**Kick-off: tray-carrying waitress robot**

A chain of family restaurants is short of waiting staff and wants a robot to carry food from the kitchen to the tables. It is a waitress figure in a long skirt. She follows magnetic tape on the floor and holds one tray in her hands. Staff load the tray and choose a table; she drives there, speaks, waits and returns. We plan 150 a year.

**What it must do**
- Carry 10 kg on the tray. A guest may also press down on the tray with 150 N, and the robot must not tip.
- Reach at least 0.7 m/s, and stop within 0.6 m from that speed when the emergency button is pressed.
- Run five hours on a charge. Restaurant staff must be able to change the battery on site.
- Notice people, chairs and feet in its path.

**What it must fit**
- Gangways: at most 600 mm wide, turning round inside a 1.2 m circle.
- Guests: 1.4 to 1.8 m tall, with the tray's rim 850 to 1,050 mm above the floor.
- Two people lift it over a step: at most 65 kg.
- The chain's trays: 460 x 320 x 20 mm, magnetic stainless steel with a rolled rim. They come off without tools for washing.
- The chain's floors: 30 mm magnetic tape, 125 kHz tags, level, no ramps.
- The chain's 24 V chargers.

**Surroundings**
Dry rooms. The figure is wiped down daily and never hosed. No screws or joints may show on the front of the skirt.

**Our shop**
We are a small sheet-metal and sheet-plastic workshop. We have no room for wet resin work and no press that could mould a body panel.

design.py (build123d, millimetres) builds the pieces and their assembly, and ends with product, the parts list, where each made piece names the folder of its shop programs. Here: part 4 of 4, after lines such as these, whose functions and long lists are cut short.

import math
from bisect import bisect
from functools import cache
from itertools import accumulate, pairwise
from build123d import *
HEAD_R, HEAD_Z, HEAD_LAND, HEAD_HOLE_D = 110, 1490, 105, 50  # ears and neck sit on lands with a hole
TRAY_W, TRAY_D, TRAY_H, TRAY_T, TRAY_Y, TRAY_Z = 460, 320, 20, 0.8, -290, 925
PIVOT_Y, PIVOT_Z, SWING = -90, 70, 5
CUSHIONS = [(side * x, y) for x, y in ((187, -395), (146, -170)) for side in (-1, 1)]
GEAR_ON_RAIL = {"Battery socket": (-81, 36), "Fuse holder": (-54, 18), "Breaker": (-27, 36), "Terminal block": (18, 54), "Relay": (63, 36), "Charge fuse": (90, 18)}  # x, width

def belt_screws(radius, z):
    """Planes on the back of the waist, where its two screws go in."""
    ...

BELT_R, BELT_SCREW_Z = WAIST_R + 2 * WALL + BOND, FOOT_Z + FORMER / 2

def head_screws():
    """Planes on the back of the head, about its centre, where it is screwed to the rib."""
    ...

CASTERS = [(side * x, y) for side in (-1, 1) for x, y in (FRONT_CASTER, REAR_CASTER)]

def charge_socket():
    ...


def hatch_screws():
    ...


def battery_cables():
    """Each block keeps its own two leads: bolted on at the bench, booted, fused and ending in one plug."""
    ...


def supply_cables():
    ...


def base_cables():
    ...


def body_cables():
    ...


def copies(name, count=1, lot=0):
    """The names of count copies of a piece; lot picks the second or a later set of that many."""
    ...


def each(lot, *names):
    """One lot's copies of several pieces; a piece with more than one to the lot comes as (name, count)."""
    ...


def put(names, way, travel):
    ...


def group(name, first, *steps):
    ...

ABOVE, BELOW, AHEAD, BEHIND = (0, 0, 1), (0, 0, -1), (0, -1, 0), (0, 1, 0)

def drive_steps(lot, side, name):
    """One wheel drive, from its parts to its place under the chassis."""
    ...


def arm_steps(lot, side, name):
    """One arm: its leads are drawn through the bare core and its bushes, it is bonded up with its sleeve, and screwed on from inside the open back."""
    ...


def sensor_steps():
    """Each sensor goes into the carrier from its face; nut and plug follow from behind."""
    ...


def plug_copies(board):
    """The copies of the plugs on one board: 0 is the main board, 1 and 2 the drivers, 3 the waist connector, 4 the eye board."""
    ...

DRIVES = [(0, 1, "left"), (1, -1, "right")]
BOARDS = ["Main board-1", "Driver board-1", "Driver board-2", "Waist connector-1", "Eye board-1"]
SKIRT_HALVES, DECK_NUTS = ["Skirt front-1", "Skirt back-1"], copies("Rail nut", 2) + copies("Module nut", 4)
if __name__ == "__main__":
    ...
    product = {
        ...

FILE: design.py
        # Rails
        #   24 V: two 12 V 22 Ah blocks, each with a 20 A fuse at its post and a plug; in series in their socket, then through the 15 A fuse and the 10 A breaker to the terminal block; 2.5 mm2 wire.
        #     The charge socket (3 A) feeds the block through its own 5 A fuse.
        #   24 V drive rail: terminal block, relay (16 A), J1 of each driver; 2 x 1.7 A rated, each limited to 3.2 A by its DRV8871.
        #     When the relay drops, its rest contact puts the brake resistor across this rail: both motors feed it through the bridges' diodes, 2.4 A each from top speed, about three quarters of their peak torque.
        #   12 V: converter (2 A) to J1 of the main board; 1.2 A for relay coil, sensors, screen, voice module and eye board.
        #     J1's third core brings the converter's 24 V input to a divider: the screen shows the charge, and below 23.5 V no trip is taken. The converter cuts out below 21 V.
        #   5 V: regulator on the main board, cooled by copper on both sides; 0.15 A for the controller, the radio and both encoders.
        # Loads and inputs
        #   Signals go straight to the 5 V controller: each 12 V unit has 5 V or NPN open-collector outputs, never PNP, 0 to 10 V or RS-232.
        #   Each motor: the outer ways of its driver's four-way J2, two cores of 0.75 mm2. Each encoder: J4 of its driver, and on through J3 to J4 or J5 of the main board; a wheel that is held back drops the relay.
        #   Power button: J12 and J2 of the waist connector, and its own pair down the mast to the converter's remote input; without 12 V the relay is off too.
        #   Stop button: two normally closed contacts, each on a two-core lead, through the trunk cable. One is in series with the relay's coil (J2); the other tells the controller, which restarts only on a command.
        #   Charge socket's third pin: J3, inhibits driving. Guide sensor: J6. Tag reader: J7. Toe sensors: J8, J9. Radio: J10, the only five-way plug, as it takes 5 V.
        #   Trunk cable, J11 to J1 of the waist connector. There: voice module with its two speakers J3, eye board J4, ultrasonic sensors J5 to J7, infrared sensors J8 and J9, screen J10, stop button J11.
        # Leads to the back, the head and the batteries have slack to open them, and all are drawn taut
        "cables": battery_cables() + supply_cables() + base_cables() + body_cables(),
        "order": [
            {"put": ["Chassis-1"]}, put(copies("Caster stool", 4) + copies("Toe bracket", 2), BELOW, 30), put(["Battery tray-1", *copies("Guide nut", 2)], ABOVE, 30),
            put(copies("Fork dowel", 4), BELOW, 20), put(copies("Pillar", 4), ABOVE, 20), put(copies("Pillar screw", 4), BELOW, 90), put(copies("Plate grommet", 2), ABOVE, 20),
            *(step for drive in DRIVES for step in drive_steps(*drive)),
            *(put(each(k, "Caster plate", "Caster fork", "Caster wheel"), BELOW, 80) for k in range(4)), put(copies("Caster screw", 16), BELOW, 80),
            group("floor sensors", "Sensor bracket-1", put(["Guide sensor-1", "Tag reader-1"], BELOW, 30), put(copies("Sensor screw", 4), ABOVE, 90)),
            put("@floor sensors", BELOW, 120), put(copies("Bracket screw", 2), BELOW, 120), put(copies("Toe sensor", 2), BELOW, 30), put(copies("Toe screw", 4), BELOW, 30),
            *(group(board, board, put(plug_copies(k), BEHIND if board == "Eye board-1" else ABOVE, 20)) for k, board in enumerate(BOARDS)),
            group("middle deck", "Middle deck-1", put([*copies("Board standoff", 8), *DECK_NUTS], BELOW, 20), put(copies("Deck grommet", 2), ABOVE, 20), *(put("@" + board, ABOVE, 30) for board in BOARDS[1:3]),
                  put(copies("Board screw", 8), ABOVE, 30), put("Rail-1", ABOVE, 20), put(copies("Rail screw", 2), ABOVE, 20), *(put(f"{name}-1", ABOVE, 30) for name in GEAR_ON_RAIL),
                  put(["Converter-1", "Brake resistor-1"], ABOVE, 30), put(copies("Module screw", 4), ABOVE, 30)),
            put(copies("Pillar stud", 4), ABOVE, 30), put("@middle deck", ABOVE, 40), put(copies("Pillar", 4, 1), ABOVE, 90),
            group("mast", "Top deck-1", put(copies("Mast upright", 4), ABOVE, 20), put("Waist plate-1", ABOVE, 20), put(copies("Waist dowel", 2), ABOVE, 20), put("Mast grommet-1", BELOW, 20),
                  put("Radio-1", ABOVE, 20), put(copies("Module screw", 2, 2), ABOVE, 20),
                  put(copies("Tall standoff", 4), BELOW, 30), put("@Main board-1", ABOVE, 30), put(copies("Board screw", 4, 2), ABOVE, 30)),
            put("@mast", ABOVE, 30), put(copies("Pillar screw", 4, 1), ABOVE, 30), {"put": copies("Cable tie", 2), "in_place": "tied"},
            group("hem", "Hem ring-1", put(copies("Hem insert", 6), BELOW, 20)),
            group("skirt", "Skirt back-1", *(put(f"Rivet nut-{k}", place.z_axis.direction, 20) for k, place in enumerate(hatch_screws(), 1)),
                  put("Charge socket-1", charge_socket().z_axis.direction, 40), put("Panel nut M16-1", -charge_socket().z_axis.direction, 35),
                  put("@hem", AHEAD, 310), put(copies("Seam rib", 2), AHEAD, 30), put("Skirt front-1", AHEAD, 310)),
            put("@skirt", ABOVE, 950), put(copies("Hem screw", 6), BELOW, 120),
            group("shoulder frame", "Frame foot-1", put(copies("Frame upright", 2), ABOVE, 20), put("Shoulder bar-1", ABOVE, 20), put("Neck tube-1", ABOVE, 50),
                  *(put(each(lot, piece), (side, 0, 0), 20) for piece in ("Shoulder plate", "Shoulder dowel") for lot, side, _ in DRIVES),
                  put("Mast grommet-2", BELOW, 20), put("Voice module-1", ABOVE, 30), put(copies("Module screw", 2, 3), ABOVE, 30),
                  put(copies("Tall standoff", 4, 1), BELOW, 30), put("@Waist connector-1", ABOVE, 30), put(copies("Board screw", 4, 3), ABOVE, 30)),
            put("@shoulder frame", ABOVE, 30), put(copies("Waist screw", 4), ABOVE, 30),
            group("rear former", "Waist former-1", *(put(f"Back insert-{k}", plane.z_dir, 15) for k, plane in enumerate(belt_screws(BELT_R, 0), 1))),
            put("@rear former", BEHIND, 110), put("Waist former-2", AHEAD, 110), put(copies("Former washer", 4), ABOVE, 30), put(copies("Former screw", 4), ABOVE, 30),
            group("collar floor", "Collar floor-1", put("Back insert-3", BEHIND, 15)), put("@collar floor", ABOVE, 80),
            put("Torso front-1", AHEAD, 200), put("Belt front-1", AHEAD, 130), put("Breast tape-1", AHEAD, 120), put("Breastplate-1", AHEAD, 120),
            *(step for arm in DRIVES for step in arm_steps(*arm)),
            group("carrier", "Carrier-1", put(copies("Cushion", 4), ABOVE, 20), put(copies("Cushion screw", 4), BELOW, 20), *sensor_steps()),
            put("@carrier", ABOVE, 60), put(copies("Carrier screw", 4), ABOVE, 20),
            group("back", "Torso back-1", put("Belt back-1", BEHIND, 130), put(["Screen-1", "Screen glass-1"], BEHIND, 40), put(copies("Screen screw", 4), AHEAD, 30),
                  put(["Power button-1", "Stop button-1"], BEHIND, 45), put(["Button nut-1", "Stop contacts-1"], AHEAD, 40)),
            put("@back", BEHIND, 200), *(put(f"Belt screw-{k}", plane.z_dir, 25) for k, plane in enumerate(belt_screws(BELT_R, 0), 1)), put("Collar screw-1", BEHIND, 25),
            group("yoke", "Head yoke-1", put(copies("Eye standoff", 4), BEHIND, 20), put("Head standoff-1", AHEAD, 50)),
            group("rib", "Head rib-1", *(put(f"Rib insert-{k}", plane.z_dir, 12) for k, plane in enumerate(head_screws(), 1))),
            group("face", "Head front-1", put("@rib", BEHIND, 30), put("Visor tape-1", AHEAD, 70), put("Visor-1", AHEAD, 70),
                  *(put(each(lot, piece), (side, 0, 0), 30) for piece in ("Speaker", "Ear pod") for lot, side, _ in DRIVES)),
            group("head", "Neck-1", put("@yoke", ABOVE, 20), put(copies("Yoke screw", 2), ABOVE, 20), put("@Eye board-1", AHEAD, 30), put(copies("Eye screw", 4), AHEAD, 20),
                  put("Head back-1", BEHIND, 130), put("Head screw-1", BEHIND, 20), put("@face", AHEAD, 130), *(put(f"Rib screw-{k}", plane.z_dir, 15) for k, plane in enumerate(head_screws(), 1))),
            put("@head", ABOVE, 100), put(copies("Neck screw", 2), AHEAD, 90), {"put": ["Scarf-1"], "in_place": "tied"},
            # The batteries go in last, through the hatch, as they are changed
            *(group(f"battery {k + 1}", each(k, "Battery"), put(each(k, ("Post boot", 2), "Lead fuse"), ABOVE, 30)) for k in (0, 1)), put("@battery 1", BEHIND, 300), put("@battery 2", BEHIND, 300),
            group("strap", "Battery strap-1", put("Battery pad-1", BELOW, 180)), put("@strap", BEHIND, 300),
            {"put": copies("Strap screw", 2), "path": [[0, 0, 30], [0, 100, 0]]}, {"put": copies("Battery plug", 2), "path": [[0, 0, 15], [0, 150, 0]]},
            put("Hatch-1", BEHIND, 80), *(put(f"Hatch screw-{k}", place.z_axis.direction, 20) for k, place in enumerate(hatch_screws(), 1)),
            put("Tray-1", ABOVE, 40),
        ],
        "show": [
            {"light": True, "seconds": 0.5},
            {"move": {"roll": 700}, "seconds": 2},
            {"move": {"roll": 800, "left swing": SWING, "right swing": SWING}, "seconds": 0.4},
            {"move": {"roll": 900, "left swing": 0, "right swing": 0}, "seconds": 0.4},
            {"move": {"left wheel": 340, "right wheel": -340, **{f"caster swivel {k}": round(math.degrees(math.atan2(y, -x))) for k, (x, y) in enumerate(CASTERS, 1)}}, "seconds": 1},
            {"move": {"left wheel": 0, "right wheel": 0, **{f"caster swivel {k}": 180 for k in range(1, 5)}}, "seconds": 1},
            {"move": {"roll": 0}, "seconds": 2},
        ],
        "spec": {"size": [None, None, HEAD_Z + HEAD_R], "grams": 53000, "volts": 24, "watts": 65, "run_hours": 5,
                 "loads": [{"on": "Tray-1", "newtons": 150, "way": [0, 0, -1], "at": [*CUSHIONS[1], TRAY_Z + TRAY_T]}]},  # a guest's hand
    }
